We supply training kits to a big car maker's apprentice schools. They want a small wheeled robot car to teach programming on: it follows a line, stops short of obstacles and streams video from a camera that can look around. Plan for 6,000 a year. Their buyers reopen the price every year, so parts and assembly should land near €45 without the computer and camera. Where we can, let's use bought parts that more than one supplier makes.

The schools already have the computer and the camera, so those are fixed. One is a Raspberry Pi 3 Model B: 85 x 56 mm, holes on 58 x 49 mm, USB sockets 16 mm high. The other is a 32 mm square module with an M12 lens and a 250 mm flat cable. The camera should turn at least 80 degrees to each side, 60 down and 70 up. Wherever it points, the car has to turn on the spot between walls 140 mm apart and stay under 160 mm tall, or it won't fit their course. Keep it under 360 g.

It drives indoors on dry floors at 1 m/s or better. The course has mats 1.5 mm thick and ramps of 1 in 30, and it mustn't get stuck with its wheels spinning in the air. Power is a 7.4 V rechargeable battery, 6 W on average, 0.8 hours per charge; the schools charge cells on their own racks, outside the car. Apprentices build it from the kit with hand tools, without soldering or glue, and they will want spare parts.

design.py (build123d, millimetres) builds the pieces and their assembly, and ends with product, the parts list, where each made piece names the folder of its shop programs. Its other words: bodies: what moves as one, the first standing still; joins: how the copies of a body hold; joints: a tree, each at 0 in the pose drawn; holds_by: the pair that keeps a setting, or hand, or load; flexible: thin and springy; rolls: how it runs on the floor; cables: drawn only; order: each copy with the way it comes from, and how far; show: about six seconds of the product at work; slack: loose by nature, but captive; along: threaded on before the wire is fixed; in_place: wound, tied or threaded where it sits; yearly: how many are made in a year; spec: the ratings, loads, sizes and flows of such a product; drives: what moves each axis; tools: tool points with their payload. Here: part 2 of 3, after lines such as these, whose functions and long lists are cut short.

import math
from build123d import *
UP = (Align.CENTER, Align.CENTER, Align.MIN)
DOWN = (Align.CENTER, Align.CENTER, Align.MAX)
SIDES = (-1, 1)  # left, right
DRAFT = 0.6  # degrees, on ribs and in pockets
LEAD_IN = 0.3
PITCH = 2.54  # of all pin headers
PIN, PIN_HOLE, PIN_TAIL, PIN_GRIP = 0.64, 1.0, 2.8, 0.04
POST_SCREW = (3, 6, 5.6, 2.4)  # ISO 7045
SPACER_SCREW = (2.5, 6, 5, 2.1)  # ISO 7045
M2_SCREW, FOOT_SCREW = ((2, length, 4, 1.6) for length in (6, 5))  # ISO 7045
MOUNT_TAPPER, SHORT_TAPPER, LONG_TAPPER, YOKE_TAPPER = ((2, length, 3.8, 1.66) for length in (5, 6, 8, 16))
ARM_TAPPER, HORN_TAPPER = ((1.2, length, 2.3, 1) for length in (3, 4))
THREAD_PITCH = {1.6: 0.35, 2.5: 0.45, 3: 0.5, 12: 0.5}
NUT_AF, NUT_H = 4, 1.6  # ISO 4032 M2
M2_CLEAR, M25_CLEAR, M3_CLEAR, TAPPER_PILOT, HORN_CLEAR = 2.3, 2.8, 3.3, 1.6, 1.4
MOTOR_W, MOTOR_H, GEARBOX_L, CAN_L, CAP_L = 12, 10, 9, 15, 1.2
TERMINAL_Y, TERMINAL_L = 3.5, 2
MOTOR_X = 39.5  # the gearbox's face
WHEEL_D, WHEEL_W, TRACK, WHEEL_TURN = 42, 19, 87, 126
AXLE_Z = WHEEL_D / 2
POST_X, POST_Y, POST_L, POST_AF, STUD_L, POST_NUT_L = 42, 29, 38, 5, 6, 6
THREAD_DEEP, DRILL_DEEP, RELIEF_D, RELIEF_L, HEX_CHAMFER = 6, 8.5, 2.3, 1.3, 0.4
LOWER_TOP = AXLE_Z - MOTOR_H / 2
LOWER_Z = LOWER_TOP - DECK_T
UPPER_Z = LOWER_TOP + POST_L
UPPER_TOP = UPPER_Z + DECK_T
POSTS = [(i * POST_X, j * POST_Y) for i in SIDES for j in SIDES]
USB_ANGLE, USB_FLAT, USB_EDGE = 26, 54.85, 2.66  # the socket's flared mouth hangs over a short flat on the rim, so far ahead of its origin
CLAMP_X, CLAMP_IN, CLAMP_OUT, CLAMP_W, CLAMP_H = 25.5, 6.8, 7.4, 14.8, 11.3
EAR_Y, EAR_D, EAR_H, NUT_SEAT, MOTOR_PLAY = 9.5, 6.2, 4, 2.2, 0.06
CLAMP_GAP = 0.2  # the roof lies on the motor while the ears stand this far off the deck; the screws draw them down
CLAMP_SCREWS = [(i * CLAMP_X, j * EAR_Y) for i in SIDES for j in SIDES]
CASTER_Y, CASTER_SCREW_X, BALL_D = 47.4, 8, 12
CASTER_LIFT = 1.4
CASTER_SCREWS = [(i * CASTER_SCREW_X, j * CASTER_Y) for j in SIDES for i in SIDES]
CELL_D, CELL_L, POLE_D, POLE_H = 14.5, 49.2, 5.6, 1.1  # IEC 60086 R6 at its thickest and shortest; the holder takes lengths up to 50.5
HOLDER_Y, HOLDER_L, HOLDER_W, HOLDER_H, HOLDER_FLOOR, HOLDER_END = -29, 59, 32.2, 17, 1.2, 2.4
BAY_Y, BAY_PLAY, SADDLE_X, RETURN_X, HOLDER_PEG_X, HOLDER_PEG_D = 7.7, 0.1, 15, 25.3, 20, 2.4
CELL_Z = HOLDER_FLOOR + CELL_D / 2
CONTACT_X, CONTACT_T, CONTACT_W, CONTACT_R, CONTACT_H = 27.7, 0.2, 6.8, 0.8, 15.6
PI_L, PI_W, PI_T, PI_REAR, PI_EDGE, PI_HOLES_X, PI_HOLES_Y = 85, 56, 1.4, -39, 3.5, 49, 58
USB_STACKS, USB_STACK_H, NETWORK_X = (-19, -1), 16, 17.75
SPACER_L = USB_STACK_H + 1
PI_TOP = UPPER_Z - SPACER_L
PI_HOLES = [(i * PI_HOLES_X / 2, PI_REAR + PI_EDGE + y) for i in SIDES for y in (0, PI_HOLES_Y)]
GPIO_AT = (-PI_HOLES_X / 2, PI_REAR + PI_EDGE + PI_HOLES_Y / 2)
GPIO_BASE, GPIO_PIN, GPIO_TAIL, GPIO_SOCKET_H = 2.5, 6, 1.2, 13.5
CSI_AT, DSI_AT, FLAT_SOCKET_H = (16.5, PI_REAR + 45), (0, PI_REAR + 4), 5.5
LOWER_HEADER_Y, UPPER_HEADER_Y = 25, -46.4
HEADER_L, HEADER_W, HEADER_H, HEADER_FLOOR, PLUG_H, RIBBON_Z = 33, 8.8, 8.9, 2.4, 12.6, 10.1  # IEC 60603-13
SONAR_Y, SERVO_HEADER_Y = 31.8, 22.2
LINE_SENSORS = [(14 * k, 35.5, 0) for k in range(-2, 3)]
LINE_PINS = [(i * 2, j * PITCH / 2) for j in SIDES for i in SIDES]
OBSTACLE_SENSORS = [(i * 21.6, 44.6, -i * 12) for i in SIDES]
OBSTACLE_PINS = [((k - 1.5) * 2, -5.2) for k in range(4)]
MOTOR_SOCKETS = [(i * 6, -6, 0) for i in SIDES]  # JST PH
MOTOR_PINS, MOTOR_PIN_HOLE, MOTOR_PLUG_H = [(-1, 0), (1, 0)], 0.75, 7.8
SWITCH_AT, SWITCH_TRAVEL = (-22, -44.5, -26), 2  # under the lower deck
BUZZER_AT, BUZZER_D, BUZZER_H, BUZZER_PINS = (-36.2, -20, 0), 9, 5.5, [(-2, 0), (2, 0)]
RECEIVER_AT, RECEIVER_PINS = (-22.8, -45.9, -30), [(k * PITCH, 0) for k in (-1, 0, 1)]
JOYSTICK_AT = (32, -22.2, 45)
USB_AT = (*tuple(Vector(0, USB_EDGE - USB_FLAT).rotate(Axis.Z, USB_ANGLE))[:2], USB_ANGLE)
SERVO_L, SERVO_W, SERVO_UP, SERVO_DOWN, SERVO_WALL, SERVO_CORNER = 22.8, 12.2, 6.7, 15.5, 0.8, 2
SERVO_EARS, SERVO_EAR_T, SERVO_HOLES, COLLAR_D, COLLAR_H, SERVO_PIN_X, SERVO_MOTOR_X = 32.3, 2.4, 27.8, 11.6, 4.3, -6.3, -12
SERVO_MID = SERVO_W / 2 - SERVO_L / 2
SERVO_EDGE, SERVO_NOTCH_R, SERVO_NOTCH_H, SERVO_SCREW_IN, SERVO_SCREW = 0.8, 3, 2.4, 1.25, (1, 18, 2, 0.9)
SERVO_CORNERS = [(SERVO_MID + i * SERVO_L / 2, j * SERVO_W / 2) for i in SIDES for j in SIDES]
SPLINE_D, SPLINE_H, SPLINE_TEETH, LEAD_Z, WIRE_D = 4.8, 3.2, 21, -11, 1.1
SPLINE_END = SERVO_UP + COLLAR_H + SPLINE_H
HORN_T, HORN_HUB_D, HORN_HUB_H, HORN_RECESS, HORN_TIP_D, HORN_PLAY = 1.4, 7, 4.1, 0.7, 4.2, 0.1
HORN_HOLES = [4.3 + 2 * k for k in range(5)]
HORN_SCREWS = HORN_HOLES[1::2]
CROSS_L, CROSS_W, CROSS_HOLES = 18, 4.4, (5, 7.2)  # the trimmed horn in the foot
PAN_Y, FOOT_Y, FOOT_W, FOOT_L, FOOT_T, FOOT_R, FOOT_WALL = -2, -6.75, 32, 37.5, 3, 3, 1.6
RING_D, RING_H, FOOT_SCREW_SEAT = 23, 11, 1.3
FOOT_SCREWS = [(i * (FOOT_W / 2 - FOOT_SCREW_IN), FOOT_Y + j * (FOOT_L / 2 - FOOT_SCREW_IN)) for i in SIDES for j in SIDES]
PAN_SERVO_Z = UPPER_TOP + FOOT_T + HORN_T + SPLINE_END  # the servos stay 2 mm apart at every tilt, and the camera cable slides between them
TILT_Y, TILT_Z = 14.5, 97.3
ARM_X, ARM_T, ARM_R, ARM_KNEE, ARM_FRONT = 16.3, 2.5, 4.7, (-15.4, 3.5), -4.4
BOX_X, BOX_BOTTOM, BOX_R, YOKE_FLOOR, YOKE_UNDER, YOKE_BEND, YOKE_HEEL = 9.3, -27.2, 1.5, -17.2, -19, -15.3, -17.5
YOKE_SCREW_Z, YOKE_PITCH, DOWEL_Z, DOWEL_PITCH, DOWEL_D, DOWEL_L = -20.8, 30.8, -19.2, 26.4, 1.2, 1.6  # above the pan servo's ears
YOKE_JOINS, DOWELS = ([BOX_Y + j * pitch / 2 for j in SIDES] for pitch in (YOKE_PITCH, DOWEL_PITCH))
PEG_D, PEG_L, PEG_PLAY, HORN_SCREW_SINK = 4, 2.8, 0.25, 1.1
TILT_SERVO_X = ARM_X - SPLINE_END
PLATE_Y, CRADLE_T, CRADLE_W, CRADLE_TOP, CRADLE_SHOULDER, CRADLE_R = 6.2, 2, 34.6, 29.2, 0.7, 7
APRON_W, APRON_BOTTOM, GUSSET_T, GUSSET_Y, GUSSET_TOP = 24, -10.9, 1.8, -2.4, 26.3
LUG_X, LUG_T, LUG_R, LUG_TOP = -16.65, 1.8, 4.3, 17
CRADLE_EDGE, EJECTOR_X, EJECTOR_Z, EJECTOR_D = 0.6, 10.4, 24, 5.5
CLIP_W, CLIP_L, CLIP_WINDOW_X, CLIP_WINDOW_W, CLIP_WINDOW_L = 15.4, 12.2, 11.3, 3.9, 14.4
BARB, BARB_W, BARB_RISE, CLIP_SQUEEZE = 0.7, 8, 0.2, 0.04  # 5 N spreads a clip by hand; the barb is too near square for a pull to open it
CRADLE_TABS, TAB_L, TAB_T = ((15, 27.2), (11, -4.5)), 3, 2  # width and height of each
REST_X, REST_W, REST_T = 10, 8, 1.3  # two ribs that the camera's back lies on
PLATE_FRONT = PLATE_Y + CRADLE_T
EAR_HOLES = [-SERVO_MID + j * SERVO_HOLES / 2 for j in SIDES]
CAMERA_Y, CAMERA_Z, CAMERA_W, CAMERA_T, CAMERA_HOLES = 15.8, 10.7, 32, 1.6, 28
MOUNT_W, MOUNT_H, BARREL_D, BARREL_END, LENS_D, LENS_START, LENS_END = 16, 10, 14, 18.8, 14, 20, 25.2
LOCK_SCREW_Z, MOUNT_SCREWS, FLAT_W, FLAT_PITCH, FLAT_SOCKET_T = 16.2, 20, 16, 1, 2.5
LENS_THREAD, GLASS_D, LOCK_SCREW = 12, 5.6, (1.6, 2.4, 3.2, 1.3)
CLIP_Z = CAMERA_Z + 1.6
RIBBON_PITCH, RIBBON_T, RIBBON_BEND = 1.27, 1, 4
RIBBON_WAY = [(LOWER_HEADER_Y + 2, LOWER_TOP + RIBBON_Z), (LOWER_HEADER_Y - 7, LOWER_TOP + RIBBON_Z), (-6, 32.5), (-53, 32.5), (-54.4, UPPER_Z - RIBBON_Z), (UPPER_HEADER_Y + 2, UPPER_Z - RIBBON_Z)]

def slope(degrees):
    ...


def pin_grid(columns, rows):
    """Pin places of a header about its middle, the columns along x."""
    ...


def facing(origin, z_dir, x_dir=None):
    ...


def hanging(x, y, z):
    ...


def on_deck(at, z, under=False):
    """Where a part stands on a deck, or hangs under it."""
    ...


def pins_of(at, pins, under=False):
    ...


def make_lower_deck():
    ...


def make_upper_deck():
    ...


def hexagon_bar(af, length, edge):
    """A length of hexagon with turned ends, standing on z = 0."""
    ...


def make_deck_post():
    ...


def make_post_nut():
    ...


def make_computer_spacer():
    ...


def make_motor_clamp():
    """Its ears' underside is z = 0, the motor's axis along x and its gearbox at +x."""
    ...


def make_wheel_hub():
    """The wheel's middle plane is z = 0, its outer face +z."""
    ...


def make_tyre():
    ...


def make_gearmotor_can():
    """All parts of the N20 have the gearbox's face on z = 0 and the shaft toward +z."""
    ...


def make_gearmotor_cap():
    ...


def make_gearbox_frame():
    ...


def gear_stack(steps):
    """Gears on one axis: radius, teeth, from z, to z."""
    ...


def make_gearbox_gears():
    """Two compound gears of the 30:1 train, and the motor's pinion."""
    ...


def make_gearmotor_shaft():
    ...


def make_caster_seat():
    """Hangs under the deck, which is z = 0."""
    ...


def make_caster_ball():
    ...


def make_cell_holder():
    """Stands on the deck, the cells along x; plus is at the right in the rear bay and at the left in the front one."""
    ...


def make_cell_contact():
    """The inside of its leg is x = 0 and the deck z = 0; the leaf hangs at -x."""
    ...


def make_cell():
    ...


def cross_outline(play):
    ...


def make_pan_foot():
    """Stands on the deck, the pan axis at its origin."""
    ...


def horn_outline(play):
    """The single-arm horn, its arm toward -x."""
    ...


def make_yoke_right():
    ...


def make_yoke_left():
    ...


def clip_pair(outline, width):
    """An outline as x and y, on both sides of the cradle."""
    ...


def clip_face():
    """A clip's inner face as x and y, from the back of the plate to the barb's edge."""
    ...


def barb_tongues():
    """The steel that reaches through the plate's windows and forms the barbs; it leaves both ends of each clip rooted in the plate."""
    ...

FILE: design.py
def make_camera_cradle():
    """The tilt axis runs along x through its origin; the camera is at +y."""
    edge, tip, face, root = CRADLE_W / 2, PLATE_FRONT + CLIP_L, clip_face(), CLIP_WINDOW_X + CLIP_WINDOW_W + 0.1
    back, front = Plane.XZ.offset(-PLATE_Y), Plane.XZ.offset(-PLATE_FRONT)
    outside = [(CAMERA_W / 2 + 0.15, tip), (edge - CLIP_L * slope(DRAFT), tip), (edge, PLATE_FRONT)]
    clips = clip_pair([(root, PLATE_FRONT), (CAMERA_W / 2, PLATE_FRONT + 2), *outside], CLIP_W)
    barbs = clip_pair([(face[1][0], PLATE_FRONT), *face[1:], (face[2][0], face[2][1] + 0.5), *outside], BARB_W)
    with BuildPart() as lug:
        with BuildSketch(Plane.YZ.offset(LUG_X + 1)):
            rise, fall = math.radians(146), math.radians(-97)  # where its edges leave the round end
            ends = [(LUG_R * math.cos(a), LUG_R * math.sin(a)) for a in (rise, fall)]
            with BuildLine():
                Polyline(ends[0], (PLATE_Y, LUG_TOP), (PLATE_FRONT, LUG_TOP + 0.2), (PLATE_FRONT, -LUG_R - 1.1), ends[1])
                ThreePointArc(ends[1], (-LUG_R, 0), ends[0])
            make_face()
        extrude(amount=-LUG_T - 2)
        with BuildSketch(Plane.XY.offset(-CRADLE_TOP)):
            spread = PLATE_FRONT * slope(DRAFT)
            Polygon((LUG_X + spread, PLATE_FRONT), (LUG_X - LUG_T - spread, PLATE_FRONT), (LUG_X - LUG_T + spread, -PLATE_FRONT), (LUG_X - spread, -PLATE_FRONT), align=None)
        extrude(amount=2 * CRADLE_TOP, mode=Mode.INTERSECT)
    with BuildPart() as gussets:
        for low, high in ((SERVO_L - SERVO_W / 2 + 0.1, GUSSET_TOP), (APRON_BOTTOM + 0.1, -SERVO_W / 2 - 0.1)):
            with BuildSketch(back.offset(-CRADLE_EDGE)):
                with Locations((TILT_SERVO_X - GUSSET_T / 2 + 0.03, (low + high) / 2)):
                    Rectangle(GUSSET_T, high - low)
            extrude(amount=PLATE_Y + CRADLE_EDGE - GUSSET_Y, taper=DRAFT)
        with BuildSketch(Plane.YZ):
            Polygon((PLATE_Y, GUSSET_TOP - 0.1), (PLATE_Y, GUSSET_TOP + 1), (GUSSET_Y, GUSSET_TOP + 1), (GUSSET_Y, EAR_HOLES[1] + 1.2), align=None)
        extrude(amount=edge, both=True, mode=Mode.SUBTRACT)
    with BuildPart() as cradle:
        with BuildSketch(back) as plate:
            Polygon((-edge, CRADLE_TOP), (-edge, -LUG_R), (-APRON_W / 2, -LUG_R), (-APRON_W / 2, APRON_BOTTOM), (APRON_W / 2, APRON_BOTTOM),
                    (APRON_W / 2, CRADLE_SHOULDER), (edge, CRADLE_SHOULDER), (edge, CRADLE_TOP), align=None)
            fillet(plate.vertices().group_by(Axis.Y)[-1], CRADLE_R)
            fillet(plate.vertices().group_by(Axis.Y)[0], 2)
        extrude(amount=-CRADLE_T)
        fillet(cradle.edges().group_by(Axis.Y)[0], CRADLE_EDGE)
        with BuildSketch(Plane.YZ):  # the camera cable runs round the apron's edge
            with Locations((PLATE_Y + CRADLE_T / 2, APRON_BOTTOM + CRADLE_T / 2)):
                Rectangle(CRADLE_T, CRADLE_T, align=(Align.MIN, Align.MAX))
                Circle(CRADLE_T / 2, mode=Mode.SUBTRACT)
        extrude(amount=edge, both=True, mode=Mode.SUBTRACT)
        with BuildSketch(back):
            with Locations(*[(i * (CLIP_WINDOW_X + CLIP_WINDOW_W / 2), CLIP_Z) for i in SIDES]):
                Rectangle(CLIP_WINDOW_W, CLIP_WINDOW_L)
        extrude(amount=-CRADLE_T, taper=1, mode=Mode.SUBTRACT)
        with Locations(back):
            with Locations(*[(i * EJECTOR_X, EJECTOR_Z) for i in SIDES]):
                Hole(EJECTOR_D / 2, 0.15)  # seats of the ejector pins
        add([clips, barbs, lug.part, gussets.part])
        add(barb_tongues(), mode=Mode.SUBTRACT)
        with BuildSketch(front):
            for width, z in CRADLE_TABS:
                with Locations((0, z)):
                    Rectangle(width, TAB_T)
        extrude(amount=-TAB_L, taper=1)
        with BuildSketch(front):
            with Locations((0, CAMERA_Z)):  # a rib with a fork round the head of each lens mount screw, so that the camera can't slide any way
                Rectangle(REST_T, MOUNT_SCREWS)
                with GridLocations(0, MOUNT_SCREWS, 1, 2):
                    Circle(MOUNT_TAPPER[2] / 2 + REST_T + 0.05)
                    Circle(MOUNT_TAPPER[2] / 2 + 0.05, mode=Mode.SUBTRACT)
                Rectangle(CRADLE_W, MOUNT_SCREWS + 1, mode=Mode.INTERSECT)
            with Locations(*[(i * REST_X, CLIP_Z) for i in SIDES]):
                Rectangle(REST_T, REST_W)
        extrude(amount=PLATE_FRONT - CAMERA_Y, taper=DRAFT)
        with Locations(Plane.YZ.offset(LUG_X + 0.5)):
            Hole((PEG_D + PEG_PLAY) / 2, LUG_T + 1)
        with Locations(Plane.YZ.offset(TILT_SERVO_X + 0.5)):
            with Locations(*[(0, z) for z in EAR_HOLES]):
                Hole(TAPPER_PILOT / 2, GUSSET_T + 1)  # the ear screws pass right through; each holds about 130 N, and a stalled servo asks 6
    return cradle.part


def servo_body(inset):
    """The servo's case and gear covers, so far under their skin."""
    low, top = inset - SERVO_DOWN, SERVO_UP + COLLAR_H - inset
    with BuildPart() as body:
        with Locations((SERVO_MID, 0, low)):
            Box(SERVO_L - 2 * inset, SERVO_W - 2 * inset, SERVO_UP - inset - low, align=UP)
        chamfer(body.edges().filter_by(Axis.Y).group_by(Axis.Z)[0], SERVO_CORNER - inset / 2)
        with Locations(*[(x, y, -SERVO_DOWN) for x, y in SERVO_CORNERS]):
            Cylinder(SERVO_NOTCH_R + inset, SERVO_NOTCH_H + inset, align=UP, mode=Mode.SUBTRACT)  # for the heads of the case's screws
        if not inset:
            fillet(body.edges().filter_by(Axis.Z).group_by(SortBy.LENGTH)[-1], SERVO_EDGE)
        with BuildSketch():
            Circle(COLLAR_D / 2 - inset)
            with Locations((SERVO_PIN_X, 0)):
                Circle(2.8 - inset)
        extrude(amount=top)
    return body.part


def make_servo_case():
    """All parts of the SG90 have the ears' underside on z = 0, the output along +z and the long end at -x."""
    with BuildPart() as case:
        add(servo_body(0))
        with BuildSketch():
            with Locations((SERVO_MID, 0)):
                RectangleRounded(SERVO_EARS, SERVO_W, 1)
                with Locations(*[(j * SERVO_HOLES / 2, 0) for j in SIDES]):
                    Circle(1.05, mode=Mode.SUBTRACT)
                with Locations(*[(j * SERVO_EARS / 2, 0) for j in SIDES]):
                    Rectangle(SERVO_EARS - SERVO_HOLES, 1.1, mode=Mode.SUBTRACT)
        extrude(amount=SERVO_EAR_T)
        add(servo_body(SERVO_WALL), mode=Mode.SUBTRACT)
        with Locations((SERVO_MID, 0, 0)):
            Box(SERVO_L - SERVO_WALL, SERVO_W - SERVO_WALL, SERVO_WALL, align=DOWN)  # floor of the gearbox
        with BuildSketch(Plane.XY.offset(-1.2), Plane.XY.offset(3.2 - SERVO_DOWN)):  # seams of lid and bottom
            with Locations((SERVO_MID, 0)):
                Rectangle(SERVO_L + 1, SERVO_W + 1)
                RectangleRounded(SERVO_L - 0.3, SERVO_W - 0.3, SERVO_EDGE - 0.15, mode=Mode.SUBTRACT)
        extrude(amount=0.2, mode=Mode.SUBTRACT)
        with Locations((0, 0, SERVO_UP + COLLAR_H)):
            Hole(SPLINE_D / 2 + 0.05, SERVO_WALL)  # the output's plain bearing
        with Locations((SERVO_W / 2, 0, LEAD_Z)):
            Box(2 * SERVO_WALL + 0.2, 3 * WIRE_D + 0.5, WIRE_D + 0.5, mode=Mode.SUBTRACT)  # the lead leaves here
    return case.part


def make_servo_screws():
    """The heads of the two screws that close the case, at opposite corners; their shanks are left out"""
    floor = SERVO_NOTCH_H - SERVO_DOWN
    with BuildPart() as screws:
        with Locations(*[hanging(SERVO_MID + i * (SERVO_L / 2 - SERVO_SCREW_IN), i * (SERVO_W / 2 - SERVO_SCREW_IN), floor) for i in SIDES]):
            add(machine_screw(SERVO_SCREW))
        split(bisect_by=Plane.XY.offset(floor), keep=Keep.BOTTOM)
    return screws.part


def make_servo_output():
    with BuildPart() as output:
        add(gear_stack([(4.6, 23, 6.4, 9.4), (SPLINE_D / 2, 0, 9.4, SPLINE_END)]))
        chamfer(output.edges().group_by(Axis.Z)[-1], LEAD_IN)
        with Locations((0, 0, SPLINE_END)):
            with PolarLocations(SPLINE_D / 2, SPLINE_TEETH):
                Box(0.4, 0.3, SPLINE_H - 0.4, align=DOWN, mode=Mode.SUBTRACT)
            Hole(TAPPER_PILOT / 2, SHORT_TAPPER[1] + 0.3)
    return output.part


def make_servo_gears():
    """The motor's pinion and the three compound gears, 228:1 with the output gear."""
    with BuildPart() as gears:
        with Locations((SERVO_MOTOR_X, 0)):
            add(gear_stack([(0.9, 9, 0, 1.4)]))
        with Locations((SERVO_PIN_X, 0)):
            add(gear_stack([(4.8, 47, 0.3, 1.2), (1.15, 10, 1.2, 3.4), (5.05, 32, 3.6, 5), (1.65, 8, 5, 9.4), (0.5, 0, 0, SERVO_UP + COLLAR_H - SERVO_WALL)]))
        add(gear_stack([(5.15, 38, 1.8, 2.8), (1.25, 8, 2.8, 5.4), (0.7, 0, 0, 6.35)]))
    return gears.part


def make_servo_motor():
    with BuildPart() as motor:
        with BuildSketch(Plane.XY.offset(-SERVO_WALL)):
            with Locations((SERVO_MOTOR_X, 0)):
                Circle(5)
                Rectangle(7.6, 11, mode=Mode.INTERSECT)
        extrude(amount=-11)
    return motor.part


def make_servo_potentiometer():
    with BuildPart() as pot:
        with Locations((0, 0, -SERVO_WALL)):
            Box(9.6, 9.6, 4.5, align=DOWN)
            with Locations(*[(-3.5, k * 2.5) for k in (-1, 0, 1)]):
                Box(0.4, 1, 11.6, align=DOWN)  # legs, down to the board
    return pot.part


def make_servo_board():
    with BuildPart() as board:
        with Locations((SERVO_MID, 0, -SERVO_WALL - 11.6)):
            Box(SERVO_L - 3.6, 9.6, 0.7, align=DOWN)
            with Locations((1, 0, -0.7)):
                Box(5, 4, 1.2, align=DOWN)  # controller
        with Locations(*SERVO_CORNERS):
            Hole(SERVO_NOTCH_R + SERVO_WALL + 0.1, SERVO_DOWN)
    return board.part


def horn_hub(arms, holes):
    with BuildPart() as horn:
        extrude(Plane.XY.offset(SPLINE_END) * arms, amount=HORN_T)
        with Locations((0, 0, SPLINE_END + HORN_T)):
            Cylinder(HORN_HUB_D / 2, HORN_HUB_H, align=DOWN)
            chamfer(horn.edges().group_by(Axis.Z)[0], LEAD_IN)
            CounterBoreHole(M2_CLEAR / 2, 2.4, HORN_RECESS)
            with Locations(*holes):
                Hole(0.5, HORN_T)
        with Locations((0, 0, SPLINE_END)):
            Cylinder(SPLINE_D / 2, HORN_HUB_H, align=DOWN, mode=Mode.SUBTRACT)
            with PolarLocations(SPLINE_D / 2, SPLINE_TEETH):
                Box(0.36, 0.26, HORN_HUB_H - HORN_T - LEAD_IN, align=DOWN)  # 21 teeth, into the spline
        with Locations((0, 0, SPLINE_END + HORN_T - HORN_HUB_H)):
            Cone(SPLINE_D / 2 + LEAD_IN, SPLINE_D / 2 - LEAD_IN, 2 * LEAD_IN, align=UP, mode=Mode.SUBTRACT)
    return horn.part


def make_arm_horn():
    with BuildPart() as horn:
        add(horn_hub(horn_outline(0).rotate(Axis.Z, 90), [(0, -r) for r in HORN_HOLES]))
    return horn.part


def make_cross_horn():
    with BuildPart() as horn:
        add(horn_hub(cross_outline(0), [p for r in CROSS_HOLES for p in ((r, 0), (0, r), (-r, 0), (0, -r))]))
    return horn.part


# ---------------------------------------------------------------- camera: its board's back is z = 0, the lens looks along +z, and +y is up

def make_camera_board():
    with BuildPart() as board:
        with BuildSketch():
            RectangleRounded(CAMERA_W, CAMERA_W, 0.8)
            with GridLocations(CAMERA_HOLES, CAMERA_HOLES, 2, 2):
                Circle(1.1, mode=Mode.SUBTRACT)
            with GridLocations(0, MOUNT_SCREWS, 1, 2):
                Circle(1.1, mode=Mode.SUBTRACT)
        extrude(amount=CAMERA_T)
    return board.part


def make_lens_mount():
    with BuildPart() as mount:
        with BuildSketch(Plane.XY.offset(CAMERA_T)):
            RectangleRounded(MOUNT_W, MOUNT_W, 0.8)
        extrude(amount=MOUNT_H)
        with BuildSketch(Plane.XY.offset(CAMERA_T)):
            SlotCenterToCenter(MOUNT_SCREWS, 4.5, rotation=90)  # ears
        extrude(amount=4.4)
        with Locations((0, 0, CAMERA_T)):
            with GridLocations(0, MOUNT_SCREWS, 1, 2):
                Cylinder(TAPPER_PILOT / 2, 4, align=UP, mode=Mode.SUBTRACT)
            Cylinder(BARREL_D / 2, BARREL_END, align=UP)
            Cylinder(LENS_THREAD / 2, BARREL_END, align=UP, mode=Mode.SUBTRACT)  # M12 x 0.5
        with Locations(Plane(origin=(0, BARREL_D / 2, CAMERA_T + LOCK_SCREW_Z), z_dir=(0, 1, 0))):
            Hole(LOCK_SCREW[0] / 2, 2)
    return mount.part


def make_lens():
    with BuildPart() as lens:
        with Locations((0, 0, CAMERA_T + LENS_END)):
            Cylinder(LENS_D / 2, LENS_END - LENS_START, align=DOWN)
            chamfer(lens.edges().filter_by(GeomType.CIRCLE), 0.4)
            Cylinder(LENS_THREAD / 2, LENS_END - MOUNT_H, align=DOWN)
            Cone(3, 5.4, 1.4, align=DOWN, mode=Mode.SUBTRACT)
            Hole(GLASS_D / 2 + 0.02)
    return lens.part


def make_lens_glass():
    with BuildPart() as glass:
        with Locations((0, 0, CAMERA_T + LENS_END - 1.4)):
            Cylinder(GLASS_D / 2, 0.7, align=UP)
            Cylinder(GLASS_D / 2, 6, align=DOWN)
        fillet(glass.edges().group_by(Axis.Z)[-1], 0.6)
    return glass.part


def make_image_sensor():
    with BuildPart() as sensor:
        with Locations((0, 0, CAMERA_T)):
            Box(7, 7, 1, align=UP)
    return sensor.part


def make_camera_socket():
    """On the board's back"""
    with BuildPart() as socket:
        with Locations((0, -CAMERA_W / 2, -FLAT_SOCKET_T / 2)):
            Box(FLAT_W + 5, 3.5, FLAT_SOCKET_T, align=(Align.CENTER, Align.MIN, Align.CENTER))
            Box(FLAT_W + 0.2, 6, FLAT_PITCH + 0.2, mode=Mode.SUBTRACT)  # 15 ways at 1.0
    return socket.part


# ---------------------------------------------------------------- computer: its parts stand on z = 0, in plan as on the robot

def make_computer_board():
    with BuildPart() as board:
        with BuildSketch():
            with Locations((0, PI_REAR + PI_L / 2)):
                RectangleRounded(PI_W, PI_L, 3)
            with Locations(*PI_HOLES):
                Circle(2.75 / 2, mode=Mode.SUBTRACT)
        extrude(amount=-PI_T)
    return board.part


def make_computer_ports():
    """Two double USB sockets and the network socket ahead, HDMI and power at the right, the card's socket underneath."""
    front, right = PI_REAR + PI_L + 2, PI_W / 2 + 1
    ahead, aside = (Align.CENTER, Align.MAX, Align.MIN), (Align.MAX, Align.CENTER, Align.MIN)
    with BuildPart() as ports:
        with Locations(*[(x, front) for x in USB_STACKS]):
            Box(13.2, 17.3, USB_STACK_H, align=ahead)
            with Locations((0, 0, 1.4), (0, 0, 9.8)):
                Box(12.4, 9, 5.1, align=ahead, mode=Mode.SUBTRACT)
                with Locations((0, -0.6, 2.7)):
                    Box(11, 9, 1.8, align=ahead)
        with Locations((NETWORK_X, front)):
            Box(16, 21.3, 13.5, align=ahead)
            with Locations((0, 0, 4)):
                Box(11.8, 14, 7, align=ahead, mode=Mode.SUBTRACT)
            with Locations((0, 0, 1.4)):
                Box(5, 14, 3, align=ahead, mode=Mode.SUBTRACT)
        for y, width, depth, height in ((32, 15, 11.5, 6.4), (10.6, 7.6, 5.6, 2.8)):
            with Locations((right, PI_REAR + y)):
                Box(depth, width, height, align=aside)
                with Locations((0, 0, 0.5)):
                    Box(depth - 2, width - 1, height - 1, align=aside, mode=Mode.SUBTRACT)
        with Locations((0, PI_REAR + 7.5, -PI_T)):
            Box(12, 11.5, 1.4, align=DOWN)
            with Locations((0, -0.5, -0.2)):
                Box(11.1, 11.5, 0.9 - PIN_GRIP, align=DOWN, mode=Mode.SUBTRACT)
    return ports.part


def make_computer_chips():
    """Processor, network chip, memory and the network socket's pegs (underneath), audio socket and the base of the 40-pin header."""
    with BuildPart() as chips:
        for x, y, side in ((-3.5, 27, 14), (-7, 57, 9)):
            with Locations((x, PI_REAR + y)):
                Box(side, side, 1.2, align=UP)
        with Locations((-3.5, PI_REAR + 45, -PI_T)):
            Box(12, 12, 0.9, align=DOWN)
        with Locations(*[(NETWORK_X + i * 5.7, PI_REAR + PI_L - 8.5, -PI_T) for i in SIDES]):
            Cylinder(1.5, GPIO_TAIL, align=DOWN)
        with Locations((PI_W / 2 - 6.2, PI_REAR + 53.5)):
            Box(12.4, 6.4, 6, align=UP)
        with Locations(Plane.YZ.offset(PI_W / 2 + 2.5)):
            with Locations((PI_REAR + 53.5, 3)):
                Cylinder(2.9, 3, align=DOWN)
                Hole(1.8, 13)
        with Locations(GPIO_AT):
            Box(2 * PITCH, 20 * PITCH, GPIO_BASE, align=UP)
    return chips.part


def make_computer_pins():
    with BuildPart() as pins:
        with Locations(*[(x, y, GPIO_BASE) for x, y in pins_of((*GPIO_AT, 90), pin_grid(20, 2))]):
            Box(PIN, PIN, GPIO_PIN, align=UP)
    return pins.part


def make_computer_solder():
    """The soldered tails under the board: the header's pins, and the pins and legs of the USB and network sockets."""
    front = PI_REAR + PI_L
    pins = pins_of((*GPIO_AT, 90), pin_grid(20, 2)) + [p for x in USB_STACKS for p in pins_of((x, front - 12.8, 0), pin_grid(4, 2))] + pins_of((NETWORK_X, front - 16, 0), pin_grid(4, 2))
    legs = [(x + i * 6.55, front - y) for x in USB_STACKS for i in SIDES for y in (3, 8.7)] + [(NETWORK_X + i * 7.8, front - 12) for i in SIDES]
    with BuildPart() as solder:
        for places, radius in ((pins, 0.8), (legs, 1.4)):
            with Locations(*[(x, y, -PI_T) for x, y in places]):
                Cone(radius / 3, radius, GPIO_TAIL, align=DOWN)
    return solder.part


def make_computer_flat_sockets():
    with BuildPart() as sockets:
        with Locations(CSI_AT, DSI_AT):
            Box(FLAT_W + 5, 3, FLAT_SOCKET_H, align=UP)
            with Locations((0, 0, FLAT_SOCKET_H)):
                Box(FLAT_W + 0.2, FLAT_PITCH + 0.2, 4, align=DOWN, mode=Mode.SUBTRACT)  # 15 ways at 1.0
    return sockets.part


def make_memory_card():
    with BuildPart() as card:
        with Locations((0, PI_REAR + 5.25, -PI_T - 0.2)):
            Box(11, 15, 0.9, align=DOWN)  # microSD
    return card.part


# ---------------------------------------------------------------- parts on the decks: each stands on z = 0, its pins toward -z

def header_pins(places, above, side=PIN):
    """Square pins that pass the deck and reach so far above it."""
    with BuildPart() as pins:
        with Locations(*[(x, y, -PIN_TAIL) for x, y in places]):
            Box(side, side, PIN_TAIL + above, align=UP)
    return pins.part


def make_box_header():
    with BuildPart() as header:
        Box(HEADER_L, HEADER_W, HEADER_H, align=UP)
        with Locations((0, 0, HEADER_FLOOR)):
            Box(HEADER_L - 2.2, HEADER_W - 2.3, HEADER_H, align=UP, mode=Mode.SUBTRACT)
            Box(4.5, HEADER_W, HEADER_H, align=(Align.CENTER, Align.MIN, Align.MIN), mode=Mode.SUBTRACT)  # keyway
        with Locations(*[(i * HEADER_L / 2, 0) for i in SIDES]):
            Box(1.4, 3.4, 5, align=UP, mode=Mode.SUBTRACT)
        add(header_pins(pin_grid(10, 2), HEADER_H), mode=Mode.SUBTRACT)
    return header.part


def make_box_header_pins():
    with BuildPart() as pins:
        add(header_pins(pin_grid(10, 2), HEADER_H - 0.6))
    return pins.part


def make_ribbon_plug():
    with BuildPart() as plug:
        with Locations((0, 0, HEADER_FLOOR)):
            Box(HEADER_L - 2.5, HEADER_W - 2.6, PLUG_H - HEADER_FLOOR, align=UP)
            Box(3.8, HEADER_W / 2 - 0.2, 5.5, align=(Align.CENTER, Align.MIN, Align.MIN))  # key
        with Locations((0, 0, RIBBON_Z)):
            Box(20 * RIBBON_PITCH, HEADER_W, RIBBON_T, mode=Mode.SUBTRACT)  # the ribbon is pressed in here
        with Locations(*[(i * (HEADER_L / 2 - 1.25), 0, PLUG_H) for i in SIDES]):
            Box(1.6, 3.2, 3, align=DOWN, mode=Mode.SUBTRACT)
        add(header_pins(pin_grid(10, 2), HEADER_H - 0.3, PIN - PIN_GRIP), mode=Mode.SUBTRACT)
    return plug.part


def make_ribbon():
    """In the robot's own coordinates; 20 ways."""
    with BuildPart() as ribbon:
        with BuildLine(Plane.YZ):
            FilletPolyline(*RIBBON_WAY, radius=RIBBON_BEND)
        with BuildSketch(Plane.XZ.offset(-RIBBON_WAY[0][0])):
            with Locations((0, RIBBON_WAY[0][1])):
                Rectangle(19 * RIBBON_PITCH, RIBBON_T / 2)
                with GridLocations(RIBBON_PITCH, 0, 20, 1):
                    Circle(RIBBON_T / 2)
        sweep()
    return ribbon.part


def pin_socket(columns, rows, height):
    with BuildPart() as socket:
        Box(columns * PITCH + 0.4, rows * PITCH, height, align=UP)
        with Locations(*[(x, y, height) for x, y in pin_grid(columns, rows)]):
            Box(PIN, PIN, GPIO_PIN + 0.5, align=DOWN, mode=Mode.SUBTRACT)
    return socket.part


def make_computer_socket():
    with BuildPart() as socket:
        add(pin_socket(20, 2, GPIO_SOCKET_H))
    return socket.part


def make_computer_socket_pins():
    with BuildPart() as pins:
        add(header_pins(pin_grid(20, 2), 0))
    return pins.part


def make_sonar_socket():
    with BuildPart() as socket:
        add(pin_socket(4, 1, 8.5))
        add(header_pins(pin_grid(4, 1), 0))
    return socket.part


def make_servo_header():
    """Angled; its pins point to +y."""
    with BuildPart() as header:
        with Locations((0, 1.5, 0)):
            Box(6 * PITCH, PITCH, PITCH, align=(Align.CENTER, Align.MIN, Align.MIN))
        add(make_servo_header_pins(), mode=Mode.SUBTRACT)
    return header.part


def make_servo_header_pins():
    with BuildPart() as pins:
        add(header_pins(pin_grid(6, 1), PITCH / 2 + PIN / 2))
        with Locations(*[(x, y, PITCH / 2) for x, y in pin_grid(6, 1)]):
            Box(PIN, 10, PIN, align=(Align.CENTER, Align.MIN, Align.CENTER))
    return pins.part


def make_servo_plug():
    with BuildPart() as plug:
        with Locations((0, 1.5 + PITCH, PITCH / 2)):
            Box(3 * PITCH - 0.06, 14, PITCH - 0.1, align=(Align.CENTER, Align.MIN, Align.CENTER))
            with Locations(*pin_grid(3, 1)):
                Box(PIN - PIN_GRIP, 6.5, PIN - PIN_GRIP, align=(Align.CENTER, Align.MIN, Align.CENTER), mode=Mode.SUBTRACT)
                with Locations((0, 14)):
                    Box(1.6, 4, 1.6, mode=Mode.SUBTRACT)
    return plug.part


def make_motor_socket():
    with BuildPart() as socket:
        with Locations((0, -0.55)):
            Box(5.9, 4.5, 6, align=UP)
            with Locations((0, 0, 1.5)):
                Box(4.9, 3.5, 6, align=UP, mode=Mode.SUBTRACT)
                Box(2, 4, 6, align=(Align.CENTER, Align.MIN, Align.MIN), mode=Mode.SUBTRACT)  # keyway
        add(header_pins(MOTOR_PINS, 5, 0.5))
    return socket.part


def make_motor_plug():
    with BuildPart() as plug:
        with Locations((0, -0.55, 1.5)):
            Box(4.8, 3.4, MOTOR_PLUG_H - 1.5, align=UP)
            Box(1.8, 2.2, 4, align=(Align.CENTER, Align.MIN, Align.MIN))  # key
        add(header_pins(MOTOR_PINS, 5.2, 0.5 - PIN_GRIP), mode=Mode.SUBTRACT)
        with Locations(*[(x, y, MOTOR_PLUG_H) for x, y in MOTOR_PINS]):
            Hole(0.6, 1.5)
    return plug.part


def make_line_sensor():
    with BuildPart() as sensor:
        Box(8.4, 4.8, 6.5, align=UP)
        with Locations(*[(i * 2, 0, 6.5) for i in SIDES]):
            Hole(1.6, 2)
            with Locations((0, 0, -2)):
                Sphere(1.5)
        add(header_pins(LINE_PINS, 0, 0.5))
    return sensor.part


def make_obstacle_sensor():
    """Lies on its side and looks along +y."""
    with BuildPart() as sensor:
        Box(8.8, 8, 6, align=UP)
        with Locations(Plane(origin=(0, 4, 3), x_dir=(1, 0, 0), z_dir=(0, 1, 0))):
            with Locations(*[(i * 2.1, 0) for i in SIDES]):
                Hole(1.7, 2)
                with Locations((0, 0, -2)):
                    Sphere(1.5)
    return sensor.part


def make_obstacle_sensor_legs():
    with BuildPart() as legs:
        add(header_pins(OBSTACLE_PINS, 3.25, 0.5))
        with Locations(*[(x, y, 3) for x, y in OBSTACLE_PINS]):
            Box(0.5, 1.2, 0.5, align=(Align.CENTER, Align.MIN, Align.CENTER))
    return legs.part


def make_switch_body():
    with BuildPart() as body:
        Box(9, 3.6, 3.5, align=UP)
        with Locations((0, 1.8, 1.75)):
            Box(1.5 + SWITCH_TRAVEL, 4, 1.6, mode=Mode.SUBTRACT)
        with Locations(*[(k * 2.5, -2.8) for k in (-1, 0, 1)]):
            Box(0.6, 2, 0.3, align=UP)
    return body.part


def make_switch_lever():
    with BuildPart() as lever:
        with Locations((-SWITCH_TRAVEL / 2, 1.8, 1.75)):
            Box(1.5, 4, 1.5)
    return lever.part


def make_buzzer():
    with BuildPart() as buzzer:
        Cylinder(BUZZER_D / 2, BUZZER_H, align=UP)
        fillet(buzzer.edges().group_by(Axis.Z)[-1], 0.3)
        with Locations((0, 0, BUZZER_H)):
            Hole(1, 1.5)
        add(header_pins(BUZZER_PINS, 0, 0.5))
    return buzzer.part


def make_buzzer_seal():
    with BuildPart() as seal:
        with BuildSketch(Plane.XY.offset(BUZZER_H)):
            Circle(BUZZER_D / 2 - 0.2)
            with PolarLocations(BUZZER_D / 2, 1, start_angle=200):
                Circle(1.9)  # tab
        extrude(amount=0.15)
    return seal.part


def make_infrared_receiver():
    """Looks along -y."""
    with BuildPart() as receiver:
        with Locations((0, -0.7, 1.4)):
            Box(5.6, 3.4, 7, align=UP)
        with Locations((0, -2.4, 5.6)):
            Sphere(2.1)
        add(header_pins(RECEIVER_PINS, 1.4, 0.5))
    return receiver.part


def make_joystick_body():
    with BuildPart() as body:
        Box(7.5, 7.5, 1.9, align=UP)
        chamfer(body.edges().filter_by(Axis.Z), 1.1)
        Cylinder(2.2, 2.5, align=UP)
        Box(11, 1.8, 0.3, align=UP)  # solder tabs
        with Locations(*[(k * 1.45, 0) for k in (-1, 0, 1)]):
            Box(0.7, 10.2, 0.3, align=UP)
    return body.part


def make_joystick_stick():
    with BuildPart() as stick:
        with Locations((0, 0, 2.5)):
            Cylinder(1.45, 0.7, align=UP)
            Box(1.9, 1.9, 2.6, align=UP, rotation=(0, 0, 45))
        chamfer(stick.edges().group_by(Axis.Z)[-1], 0.3)
    return stick.part


def make_usb_socket():
    """USB micro-B, Molex 47346-0001; its mouth faces -y, and its flared lips lie beyond the board's edge."""
    flare, deep = 0.35, 0.7
    with BuildPart() as socket:
        with BuildSketch(Plane.XZ.offset(USB_EDGE)) as shell:
            Rectangle(7.5, 2.5, align=(Align.CENTER, Align.MIN))
            chamfer(shell.vertices().group_by(Axis.Y)[0], 0.8)
        extrude(amount=-5)
        with BuildSketch(Plane.XZ.offset(USB_EDGE)):
            with Locations((0, 1.25)):
                Trapezoid(6.9, 1.9, 70, rotation=180)
                Rectangle(5, 0.6, mode=Mode.SUBTRACT)  # tongue
        extrude(amount=-3.6, mode=Mode.SUBTRACT)
        with BuildSketch(Plane.YZ):  # upper and lower lip
            for inner, outer, way in ((2.2, 2.5, 1), (0.3, 0, -1)):
                Polygon((-USB_EDGE, inner), (-USB_EDGE, outer), (-USB_EDGE - deep, outer + way * flare), (-USB_EDGE - deep, inner + way * flare), align=None)
        extrude(amount=2.9, both=True)
        with BuildSketch(Plane.XY.offset(1.1)):  # side lips
            Polygon((3.45, -USB_EDGE), (3.45 + flare, -USB_EDGE - deep), (3.75 + flare, -USB_EDGE - deep), (3.75, -USB_EDGE), align=None)
            mirror(about=Plane.YZ)
        extrude(amount=1)
        with Locations(*[(i * 2.3, -0.6, 2.5) for i in SIDES]):
            Box(0.7, 1.2, 1, mode=Mode.SUBTRACT)  # latch windows
        with Locations((0, 1.2)):
            Box(8.8, 1.4, 0.25, align=UP)  # solder tabs
    return socket.part


# ---------------------------------------------------------------- screws and nuts

def pan_screw(d, length, head_d, head_h, tip):
    with BuildPart() as screw:
        with BuildSketch(Plane.XZ) as section:
            Polygon((0, -length), (tip[0], -length), (d / 2, tip[1] - length), (d / 2, 0), (head_d / 2, 0), (head_d / 2, head_h), (0, head_h), align=None)
            fillet(section.vertices().sort_by_distance((head_d / 2, head_h, 0))[0], 0.55 * head_h)
        revolve(axis=Axis.Z)
        with BuildSketch(Plane.XZ, Plane.YZ):  # cross recess
            with Locations((0, head_h)):
                Polygon((-0.1 * head_d, -0.6 * head_h), (0.1 * head_d, -0.6 * head_h), (0.27 * head_d, 0), (-0.27 * head_d, 0), align=None)
        extrude(amount=0.06 * head_d, both=True, mode=Mode.SUBTRACT)
    return screw.part


def machine_screw(size):
    return pan_screw(*size, (0.38 * size[0], 0.12 * size[0]))


def tapping_screw(size):
    return pan_screw(*size, (0.1 * size[0], 0.8 * size[0]))


def make_post_screw():
    return machine_screw(POST_SCREW)


def make_spacer_screw():
    return machine_screw(SPACER_SCREW)


def make_m2_screw():
    return machine_screw(M2_SCREW)


def make_foot_screw():
    return machine_screw(FOOT_SCREW)


def make_lens_lock_screw():
    return machine_screw(LOCK_SCREW)


def make_lens_mount_screw():
    return tapping_screw(MOUNT_TAPPER)


def make_short_tapping_screw():
    return tapping_screw(SHORT_TAPPER)

def make_ear_screw():
    return tapping_screw(LONG_TAPPER)


def make_caster_screw():
    return tapping_screw(LONG_TAPPER)


def make_arm_screw():
    return tapping_screw(ARM_TAPPER)


def make_yoke_screw():
    return tapping_screw(YOKE_TAPPER)


def make_horn_screw():
    return tapping_screw(HORN_TAPPER)


def make_m2_nut():
    with BuildPart() as nut:
        add(hexagon_bar(NUT_AF, NUT_H, 0.32))
        Hole(M2_SCREW[0] / 2)
    return nut.part


# ---------------------------------------------------------------- places

MOTORS = [facing((i * MOTOR_X, 0, AXLE_Z), (i, 0, 0), (0, i, 0)) for i in SIDES]
SHAFTS = [place * Location((0, 0, 0), (0, 0, WHEEL_TURN)) for place in MOTORS]
WHEELS = [place * Location((0, 0, TRACK / 2 - MOTOR_X)) for place in SHAFTS]
CELLS = [facing((j * CELL_L / 2, HOLDER_Y + j * BAY_Y, LOWER_TOP + CELL_Z), (-j, 0, 0)) for j in SIDES]
HEADERS = [Location((0, LOWER_HEADER_Y, LOWER_TOP)), hanging(0, UPPER_HEADER_Y, UPPER_Z)]
SERVOS = [facing((0, PAN_Y, PAN_SERVO_Z), (0, 0, -1), (0, 1, 0)), facing((TILT_SERVO_X, TILT_Y, TILT_Z), (1, 0, 0), (0, 0, -1))]
HORN_CENTRE = Location((0, 0, SPLINE_END + HORN_T - HORN_RECESS))
HEAD = Location((0, TILT_Y, TILT_Z))
CAMERA = facing((0, TILT_Y + CAMERA_Y, TILT_Z + CAMERA_Z), (0, 1, 0), (-1, 0, 0))
COMPUTER = Location((0, 0, PI_TOP))
GPIO = on_deck((*GPIO_AT, 90), UPPER_Z, True)
SWITCH = on_deck(SWITCH_AT, LOWER_Z, True)
SERVO_HEADER = hanging(0, SERVO_HEADER_Y, UPPER_Z)

if __name__ == "__main__":
    post, post_nut, spacer, clamp, hub, tyre = make_deck_post(), make_post_nut(), make_computer_spacer(), make_motor_clamp(), make_wheel_hub(), make_tyre()
    can, cap, gearbox, gears, shaft = make_gearmotor_can(), make_gearmotor_cap(), make_gearbox_frame(), make_gearbox_gears(), make_gearmotor_shaft()
    seat, ball, contact, cell = make_caster_seat(), make_caster_ball(), make_cell_contact(), make_cell()
    case, output, servo_gears = make_servo_case(), make_servo_output(), make_servo_gears()
    servo_motor, pot, servo_board, servo_plug = make_servo_motor(), make_servo_potentiometer(), make_servo_board(), make_servo_plug()
    header, pins, ribbon_plug, motor_socket, motor_plug = make_box_header(), make_box_header_pins(), make_ribbon_plug(), make_motor_socket(), make_motor_plug()
    line_sensor, obstacle_sensor, legs = make_line_sensor(), make_obstacle_sensor(), make_obstacle_sensor_legs()
    post_screw, spacer_screw, m2_screw, m2_nut = make_post_screw(), make_spacer_screw(), make_m2_screw(), make_m2_nut()
    short_screw, ear_screw, yoke_screw, horn_screw = make_short_tapping_screw(), make_ear_screw(), make_yoke_screw(), make_horn_screw()
    caster_screw, foot_screw, arm_screw, servo_screws = make_caster_screw(), make_foot_screw(), make_arm_screw(), make_servo_screws()
    assembly = Compound(children=[
        Location((0, 0, LOWER_Z)) * make_lower_deck(),  # Lower deck-1
        Location((0, 0, UPPER_Z)) * make_upper_deck(),  # Upper deck-1
        *[Location((x, y, LOWER_TOP), (0, 0, 15)) * post for x, y in POSTS],  # Deck post
        *[Location((x, y, LOWER_Z - POST_NUT_L)) * post_nut for x, y in POSTS],  # Post nut
        *[Location((x, y, UPPER_TOP)) * post_screw for x, y in POSTS],  # Post screw
        *[place * can for place in MOTORS],  # Gearmotor can
        *[place * cap for place in MOTORS],  # Gearmotor brush cap
        *[place * gearbox for place in MOTORS],  # Gearbox frame
        *[place * gears for place in MOTORS],  # Gearbox gears
        *[place * shaft for place in SHAFTS],  # Gearmotor shaft
        *[Location((i * CLAMP_X, 0, LOWER_TOP + CLAMP_GAP), (0, 0, 90 - 90 * i)) * clamp for i in SIDES],  # Motor clamp
        *[hanging(x, y, LOWER_Z) * m2_screw for x, y in CLAMP_SCREWS],  # M2 screw
        *[Location((x, y, LOWER_TOP + CLAMP_GAP + NUT_SEAT)) * m2_nut for x, y in CLAMP_SCREWS],  # M2 nut
        *[place * hub for place in WHEELS],  # Wheel hub
        *[place * tyre for place in WHEELS],  # Tyre
        *[Location((0, j * CASTER_Y, LOWER_Z)) * seat for j in SIDES],  # Caster seat
        *[Location((0, j * CASTER_Y, CASTER_LIFT + BALL_D / 2)) * ball for j in SIDES],  # Caster ball
        *[Location((x, y, LOWER_TOP)) * caster_screw for x, y in CASTER_SCREWS],  # Caster screw
        Location((0, HOLDER_Y, LOWER_TOP)) * make_cell_holder(),  # Cell holder-1
        *[Location((i * CONTACT_X, HOLDER_Y + j * BAY_Y, LOWER_TOP), (0, 0, 90 - 90 * i)) * contact for i in SIDES for j in SIDES],  # Cell contact
        *[place * cell for place in CELLS],  # Cell
        *[place * header for place in HEADERS],  # Box header
        *[place * pins for place in HEADERS],  # Box header pins
        *[place * ribbon_plug for place in HEADERS],  # Ribbon plug
        make_ribbon(),  # Ribbon-1
        *[on_deck(at, LOWER_TOP) * motor_socket for at in MOTOR_SOCKETS],  # Motor socket
        *[on_deck(at, LOWER_TOP) * motor_plug for at in MOTOR_SOCKETS],  # Motor plug
        *[on_deck(at, LOWER_Z, True) * line_sensor for at in LINE_SENSORS],  # Line sensor
        *[on_deck(at, LOWER_TOP) * obstacle_sensor for at in OBSTACLE_SENSORS],  # Obstacle sensor
        *[on_deck(at, LOWER_TOP) * legs for at in OBSTACLE_SENSORS],  # Obstacle sensor legs
        Location((0, SONAR_Y, LOWER_TOP)) * make_sonar_socket(),  # Sonar socket-1
        SWITCH * make_switch_body(),  # Power switch-1
        SWITCH * make_switch_lever(),  # Power switch lever-1
        on_deck(BUZZER_AT, UPPER_TOP) * make_buzzer(),  # Buzzer-1
        on_deck(BUZZER_AT, UPPER_TOP) * make_buzzer_seal(),  # Buzzer seal-1
        on_deck(RECEIVER_AT, UPPER_TOP) * make_infrared_receiver(),  # Infrared receiver-1
        on_deck(JOYSTICK_AT, UPPER_TOP) * make_joystick_body(),  # Joystick body-1
        on_deck(JOYSTICK_AT, UPPER_TOP) * make_joystick_stick(),  # Joystick stick-1
        on_deck(USB_AT, UPPER_TOP) * make_usb_socket(),  # USB socket-1
        GPIO * make_computer_socket(),  # Computer socket-1
        GPIO * make_computer_socket_pins(),  # Computer socket pins-1
        SERVO_HEADER * make_servo_header(),  # Servo header-1
        SERVO_HEADER * make_servo_header_pins(),  # Servo header pins-1
        *[SERVO_HEADER * Location((-i * 1.5 * PITCH, 0, 0)) * servo_plug for i in SIDES],  # Servo plug
        *[Location((x, y, PI_TOP), (0, 0, 0)) * spacer for x, y in PI_HOLES],  # Computer spacer
        *[Location((x, y, UPPER_TOP)) * spacer_screw for x, y in PI_HOLES],  # Spacer screw
        *[hanging(x, y, PI_TOP - PI_T) * spacer_screw for x, y in PI_HOLES],  # Spacer screw
        COMPUTER * make_computer_board(),  # Computer board-1
        COMPUTER * make_computer_ports(),  # Computer ports-1
        COMPUTER * make_computer_chips(),  # Computer chips-1
        COMPUTER * make_computer_pins(),  # Computer pins-1
        COMPUTER * make_computer_solder(),  # Computer solder-1
        COMPUTER * make_computer_flat_sockets(),  # Computer flat sockets-1
        COMPUTER * make_memory_card(),  # Memory card-1
        Location((0, PAN_Y, UPPER_TOP)) * make_pan_foot(),  # Pan foot-1
        *[Location((x, y, UPPER_TOP + FOOT_SCREW_SEAT)) * foot_screw for x, y in FOOT_SCREWS],  # Foot screw
        *[hanging(x, y, UPPER_Z) * m2_nut for x, y in FOOT_SCREWS],  # M2 nut
        SERVOS[0] * make_cross_horn(),  # Cross horn-1
        *[hanging(0, PAN_Y, UPPER_TOP + FOOT_T - FOOT_WALL) * place * horn_screw for place in PolarLocations(CROSS_HOLES[1], 4)],  # Horn screw
        *[place * case for place in SERVOS],  # Servo case
        *[place * output for place in SERVOS],  # Servo output
        *[place * servo_gears for place in SERVOS],  # Servo gears
        *[place * servo_motor for place in SERVOS],  # Servo motor
        *[place * pot for place in SERVOS],  # Servo potentiometer
        *[place * servo_board for place in SERVOS],  # Servo board
        *[place * servo_screws for place in SERVOS],  # Servo screws
        *[place * HORN_CENTRE * short_screw for place in SERVOS],  # Short tapping screw
        HEAD * make_yoke_left(),  # Yoke left-1
        HEAD * make_yoke_right(),  # Yoke right-1
        *[facing((-BOX_X, TILT_Y + y, TILT_Z + YOKE_SCREW_Z), (-1, 0, 0)) * yoke_screw for y in YOKE_JOINS],  # Yoke screw
        SERVOS[1] * make_arm_horn(),  # Arm horn-1
        *[facing((ARM_X - ARM_T + HORN_SCREW_SINK, TILT_Y - r, TILT_Z), (-1, 0, 0)) * arm_screw for r in HORN_SCREWS],  # Arm screw
        HEAD * make_camera_cradle(),  # Camera cradle-1
        *[facing((TILT_SERVO_X + SERVO_EAR_T, TILT_Y, TILT_Z + z), (1, 0, 0)) * ear_screw for z in EAR_HOLES],  # Ear screw
        CAMERA * make_camera_board(),  # Camera board-1
        CAMERA * make_lens_mount(),  # Lens mount-1
        CAMERA * make_lens(),  # Lens-1
        CAMERA * make_lens_glass(),  # Lens glass-1
        CAMERA * make_image_sensor(),  # Image sensor-1
        CAMERA * make_camera_socket(),  # Camera socket-1
        *[CAMERA * hanging(0, j * MOUNT_SCREWS / 2, 0) * make_lens_mount_screw() for j in SIDES],  # Lens mount screw
        CAMERA * facing((0, BARREL_D / 2 + 1.4, CAMERA_T + LOCK_SCREW_Z), (0, 1, 0)) * make_lens_lock_screw(),  # Lens lock screw-1
    ])


def copies(name, *numbers):
    """Names of copies: copies("Pin", 4) is the first four, copies("Pin", 5, 8) the fifth to the eighth."""
    first, last = (1, *numbers)[-2:]
    return [f"{name}-{k}" for k in range(first, last + 1)]


def put(names, way, travel):
    return {"put": names, "from": list(way), "travel": travel}


def cable(d, finish, points):
    """A cable through (body, x, y, z), heading at each point from the one before to the one after."""
    at = [Vector(p[1:]) for p in points]
    legs = [(b - a).normalized() for a, b in zip(at, at[1:])]
    ways = [legs[0], *[(a + b).normalized() for a, b in zip(legs, legs[1:])], legs[-1]]
    return {"d": d, "finish": finish, "through": [[p[0], [round(v, 2) for v in a], [round(v, 3) for v in w]] for p, a, w in zip(points, at, ways)]}


ABOVE, BELOW, LEFT, RIGHT, AHEAD, BEHIND = (0, 0, 1), (0, 0, -1), (-1, 0, 0), (1, 0, 0), (0, 1, 0), (0, -1, 0)
N20 = "micro metal gear motor N20, 6 V, 600 rpm, 30:1 spur gearbox, 0.042 N m and 0.5 A at stall"
SG90 = "hobby servo micro 9 g SG90 with potentiometer, plastic gears, 5 V, 0.15 N m"
PI = "Raspberry Pi 3 Model B computer, 5 V 4 W"
CAMERA_UNIT = "5 megapixel camera module 32 x 32 with M12 lens"
BOX_HEADER = "box header 2x10, 2.54 mm pitch, IEC 60603-13"
HOLDER = "battery holder 2 x AA, with riveted leaf contacts and solder pins"
GEARMOTOR = ("Gearmotor can", "Gearmotor brush cap", "Gearbox frame", "Gearbox gears", "Gearmotor shaft")
SERVO = ("Servo case", "Servo gears", "Servo motor", "Servo potentiometer", "Servo board", "Servo screws")
CAMERA_PARTS = ["Camera board-1", "Lens mount-1", "Lens-1", "Lens glass-1", "Image sensor-1", "Camera socket-1", "Lens lock screw-1"]
COMPUTER_PARTS = ["Computer board-1", "Computer ports-1", "Computer chips-1", "Computer pins-1", "Computer solder-1", "Computer flat sockets-1"]


def unit(parts, k):
    return [f"{name}-{k}" for name in parts]


def thread(male, d, start, end):
    """From one point to another; a plain number is a height on the z axis."""
    start, end = ([*p] if isinstance(p, tuple) else [0, 0, p] for p in (start, end))
    return {"male": male, "d": d, "pitch": THREAD_PITCH[d], "from": start, "to": end}


def bought(name, material, finish, grams):
    return {"bought": name, "material": material, "finish": finish, "grams": grams}


MOTOR_WIRE_D, FLAT_Y = 1, TILT_Y + CAMERA_Y - FLAT_SOCKET_T / 2
# The 250 mm flat cable lies in a loose fold under the deck; full pan and tilt draw 40 mm out of it
FLAT_FOLD = [(0, -34.4, 47), (0, -31, 42.2), (-0.5, -26, 39.8), (-1, -21, 39.2), (-2.5, 2, 39), (-2.5, 7, 38.9), (-2.4, 9.4, 39.8), (-2.2, 10.4, 42.1), (-2, 9.4, 44.4), (-1.5, 7, 45.4), (0, 2, 45.3),
             (8.5, -21, 44), (10, -25.6, 44), (10.3, -28, 45), (10.5, -29, 47.3), (10.7, -28, 49.6), (11, -25.6, 50.6), (11.8, -21, 50.6), (16, -3, 50.6), (16.5, 1.5, 50.4), (16.5, 5, 48.4)]
# It runs round the apron's edge, outside the circle that the tilt servo's ear sweeps, and up between the servos
FLAT_WAY = [("tilt", 0, FLAT_Y, 94.6), ("tilt", 0, FLAT_Y, 92), ("tilt", 0, 28.6, 90.2), ("tilt", 0, 26.2, 88), ("tilt", 0, 22.6, 85.9), ("tilt", 0, 12.6, 84), ("pan", 0, 4.9, 88.3), ("pan", 0, 1.6, 91.7), ("pan", 0, -8, 94.1),
            ("pan", 0, -17, 93), ("frame", 0, -25, 88), ("frame", 0, -31, 79.5), ("frame", 0, -34.5, 68.5), ("frame", 0, -35.6, 57), ("frame", 0, -35.5, 52),
            *[("frame", *p) for p in FLAT_FOLD], ("frame", *CSI_AT, PI_TOP + FLAT_SOCKET_H + 2), ("frame", *CSI_AT, PI_TOP + 2)]
# Under the deck each servo lead hangs in a bight, left of the flat cable, which pays out as the head turns
BIGHTS = {-1: [(-7.2, -33, 52.2), (-9, -30.5, 50.2), (-13, -27, 47), (-16, -22, 42), (-18, -15, 40.6), (-18, -8, 42), (-15, -4, 48.5), (-9, -1.5, 52.3)],
          1: [(6.6, -33, 52.6), (5, -30, 52), (-2, -25, 52.3), (-7, -21, 50), (-8, -18.5, 44.5), (-8, -14, 41.6), (-8, -9.5, 44.5), (-7, -7, 50), (-1.5, -2, 52.5)]}
WIRES = ("brown plastic", "red plastic", "orange plastic")


def servo_lead(i, k):
    """Wire k (-1, 0, 1) of the lead on side i: the pan servo's on the right, the tilt servo's on the left."""
    x, side = i * 1.5 * PITCH + k * PITCH, k * WIRE_D
    if i > 0:  # it turns down and back round the case, under the apron's sweep, and rolls over as it does; x, y, z and the roll
        turn = [(0, 3.4, PAN_SERVO_Z - LEAD_Z, 180), (0, 4.1, PAN_SERVO_Z - LEAD_Z, 180), (0.5, 6.2, 84.4, 155), (2.2, 7.1, 82.6, 130), (5.4, 6.8, 81.8, 100), (8, 4.2, 81.9, 75), (9, -2, 82.6, 40)]
        start = [("pan", a + side * math.cos(math.radians(roll)), b, c - side * math.sin(math.radians(roll))) for a, b, c, roll in turn]
        start += [("pan", 9.2 + side, -10, 83.6), ("pan", 8.6 + side, -19, 84.4), ("frame", 7.4 + side, -27, 81)]
    else:
        start = [*[("tilt", TILT_SERVO_X + LEAD_Z, TILT_Y + side, TILT_Z - SERVO_W / 2 + z) for z in (0.7, 0)], ("tilt", -9.3, 13.6 + 0.9 * side, 88.8 - 0.3 * side), ("tilt", -10.2 + 0.7 * side, 10.4 + 0.3 * side, 87.2 - 0.6 * side),
                 ("pan", -10.5 + side, 2, 87.6), ("pan", -10.2 + side, -6, 90), ("pan", -9.8 + side, -16, 90.6), ("frame", -9 + side, -26, 84)]
    return cable(WIRE_D, WIRES[k + 1], start + [("frame", i * 7 + side, -31.6, 71), ("frame", i * 6.8 + side, -33.9, 59), ("frame", i * 6.8 + side, -33.9, 54.6),
                                                *[("frame", a + side, b, c) for a, b, c in BIGHTS[i]], ("frame", x, 2.5, UPPER_Z - PITCH / 2), ("frame", x, SERVO_HEADER_Y - 16.5, UPPER_Z - PITCH / 2)])


def motor_wire(i, j):
    x, y = i * 6 - i * j, MOTOR_SOCKETS[0][1]
    terminal = MOTOR_X - GEARBOX_L - CAN_L - TERMINAL_L
    return cable(MOTOR_WIRE_D, "red plastic" if j > 0 else "black plastic", [("frame", i * terminal, j * TERMINAL_Y, AXLE_Z), ("frame", i * (terminal - 2.5), j * TERMINAL_Y, AXLE_Z + 1.5), ("frame", i * (9 - j), y + 3 + 2 * j, 27),
                                                                             ("frame", x, y, 26), ("frame", x, y, LOWER_TOP + MOTOR_PLUG_H - 1)])


product = {
    "name": "Pi two-deck wheeled robot with pan-tilt camera",
    "yearly": 6000,
    "pieces": {
        "Lower deck": {"folder": "lower_deck", "material": "FR4", "finish": "#0b4a7a paint"},
        "Upper deck": {"folder": "upper_deck", "material": "FR4", "finish": "#0d5a82 paint"},
        "Motor clamp": {"folder": "motor_clamp", "material": "ABS", "finish": "white plastic"},
        "Wheel hub": {"folder": "wheel_hub", "material": "ABS", "finish": "#f0ede2 plastic"},
        "Tyre": {"folder": "tyre", "material": "rubber NR", "finish": "black rubber"},
        "Caster seat": {"folder": "caster_seat", "material": "acetal (POM)", "finish": "white plastic"},
        "Pan foot": {"folder": "pan_foot", "material": "ABS", "finish": "black plastic"},
        "Yoke left": {"folder": "yoke_left", "material": "ABS", "finish": "black plastic"},
        "Yoke right": {"folder": "yoke_right", "material": "ABS", "finish": "black plastic"},
        "Camera cradle": {"folder": "camera_cradle", "material": "ABS", "finish": "black plastic"},
        "Deck post": {**bought("hexagon standoff M3 x 38, male-female, 5 across flats", "brass", "brass", 6.8),
                      "threads": [thread(True, POST_SCREW[0], -RELIEF_L, -STUD_L), thread(False, POST_SCREW[0], POST_L, POST_L - THREAD_DEEP)]},
        "Post nut": {**bought("hexagon standoff M3 x 6, female-female, 5 across flats", "brass", "brass", 0.8), "threads": [thread(False, POST_SCREW[0], POST_NUT_L, 0)]},
        "Computer spacer": {**bought("hexagon standoff M2.5 x 17, female-female, 5 across flats", "brass", "brass", 2.5),
                            "threads": [thread(False, SPACER_SCREW[0], SPACER_L, SPACER_L - THREAD_DEEP), thread(False, SPACER_SCREW[0], 0, THREAD_DEEP)]},
        "Cell holder": bought(HOLDER, "PA6", "black plastic", 6.5),
        "Cell contact": {**bought(HOLDER, "spring steel", "nickel", 0.3), "flexible": True},
        "Gearmotor can": bought(N20, "steel", "zinc steel", 6),
        "Gearmotor brush cap": bought(N20, "PA6 with brass terminals", "black plastic", 0.3),
        "Gearbox frame": bought(N20, "brass", "brass", 2.5),
        "Gearbox gears": bought(N20, "steel", "steel", 0.3),
        "Gearmotor shaft": bought(N20, "steel", "steel", 0.9),
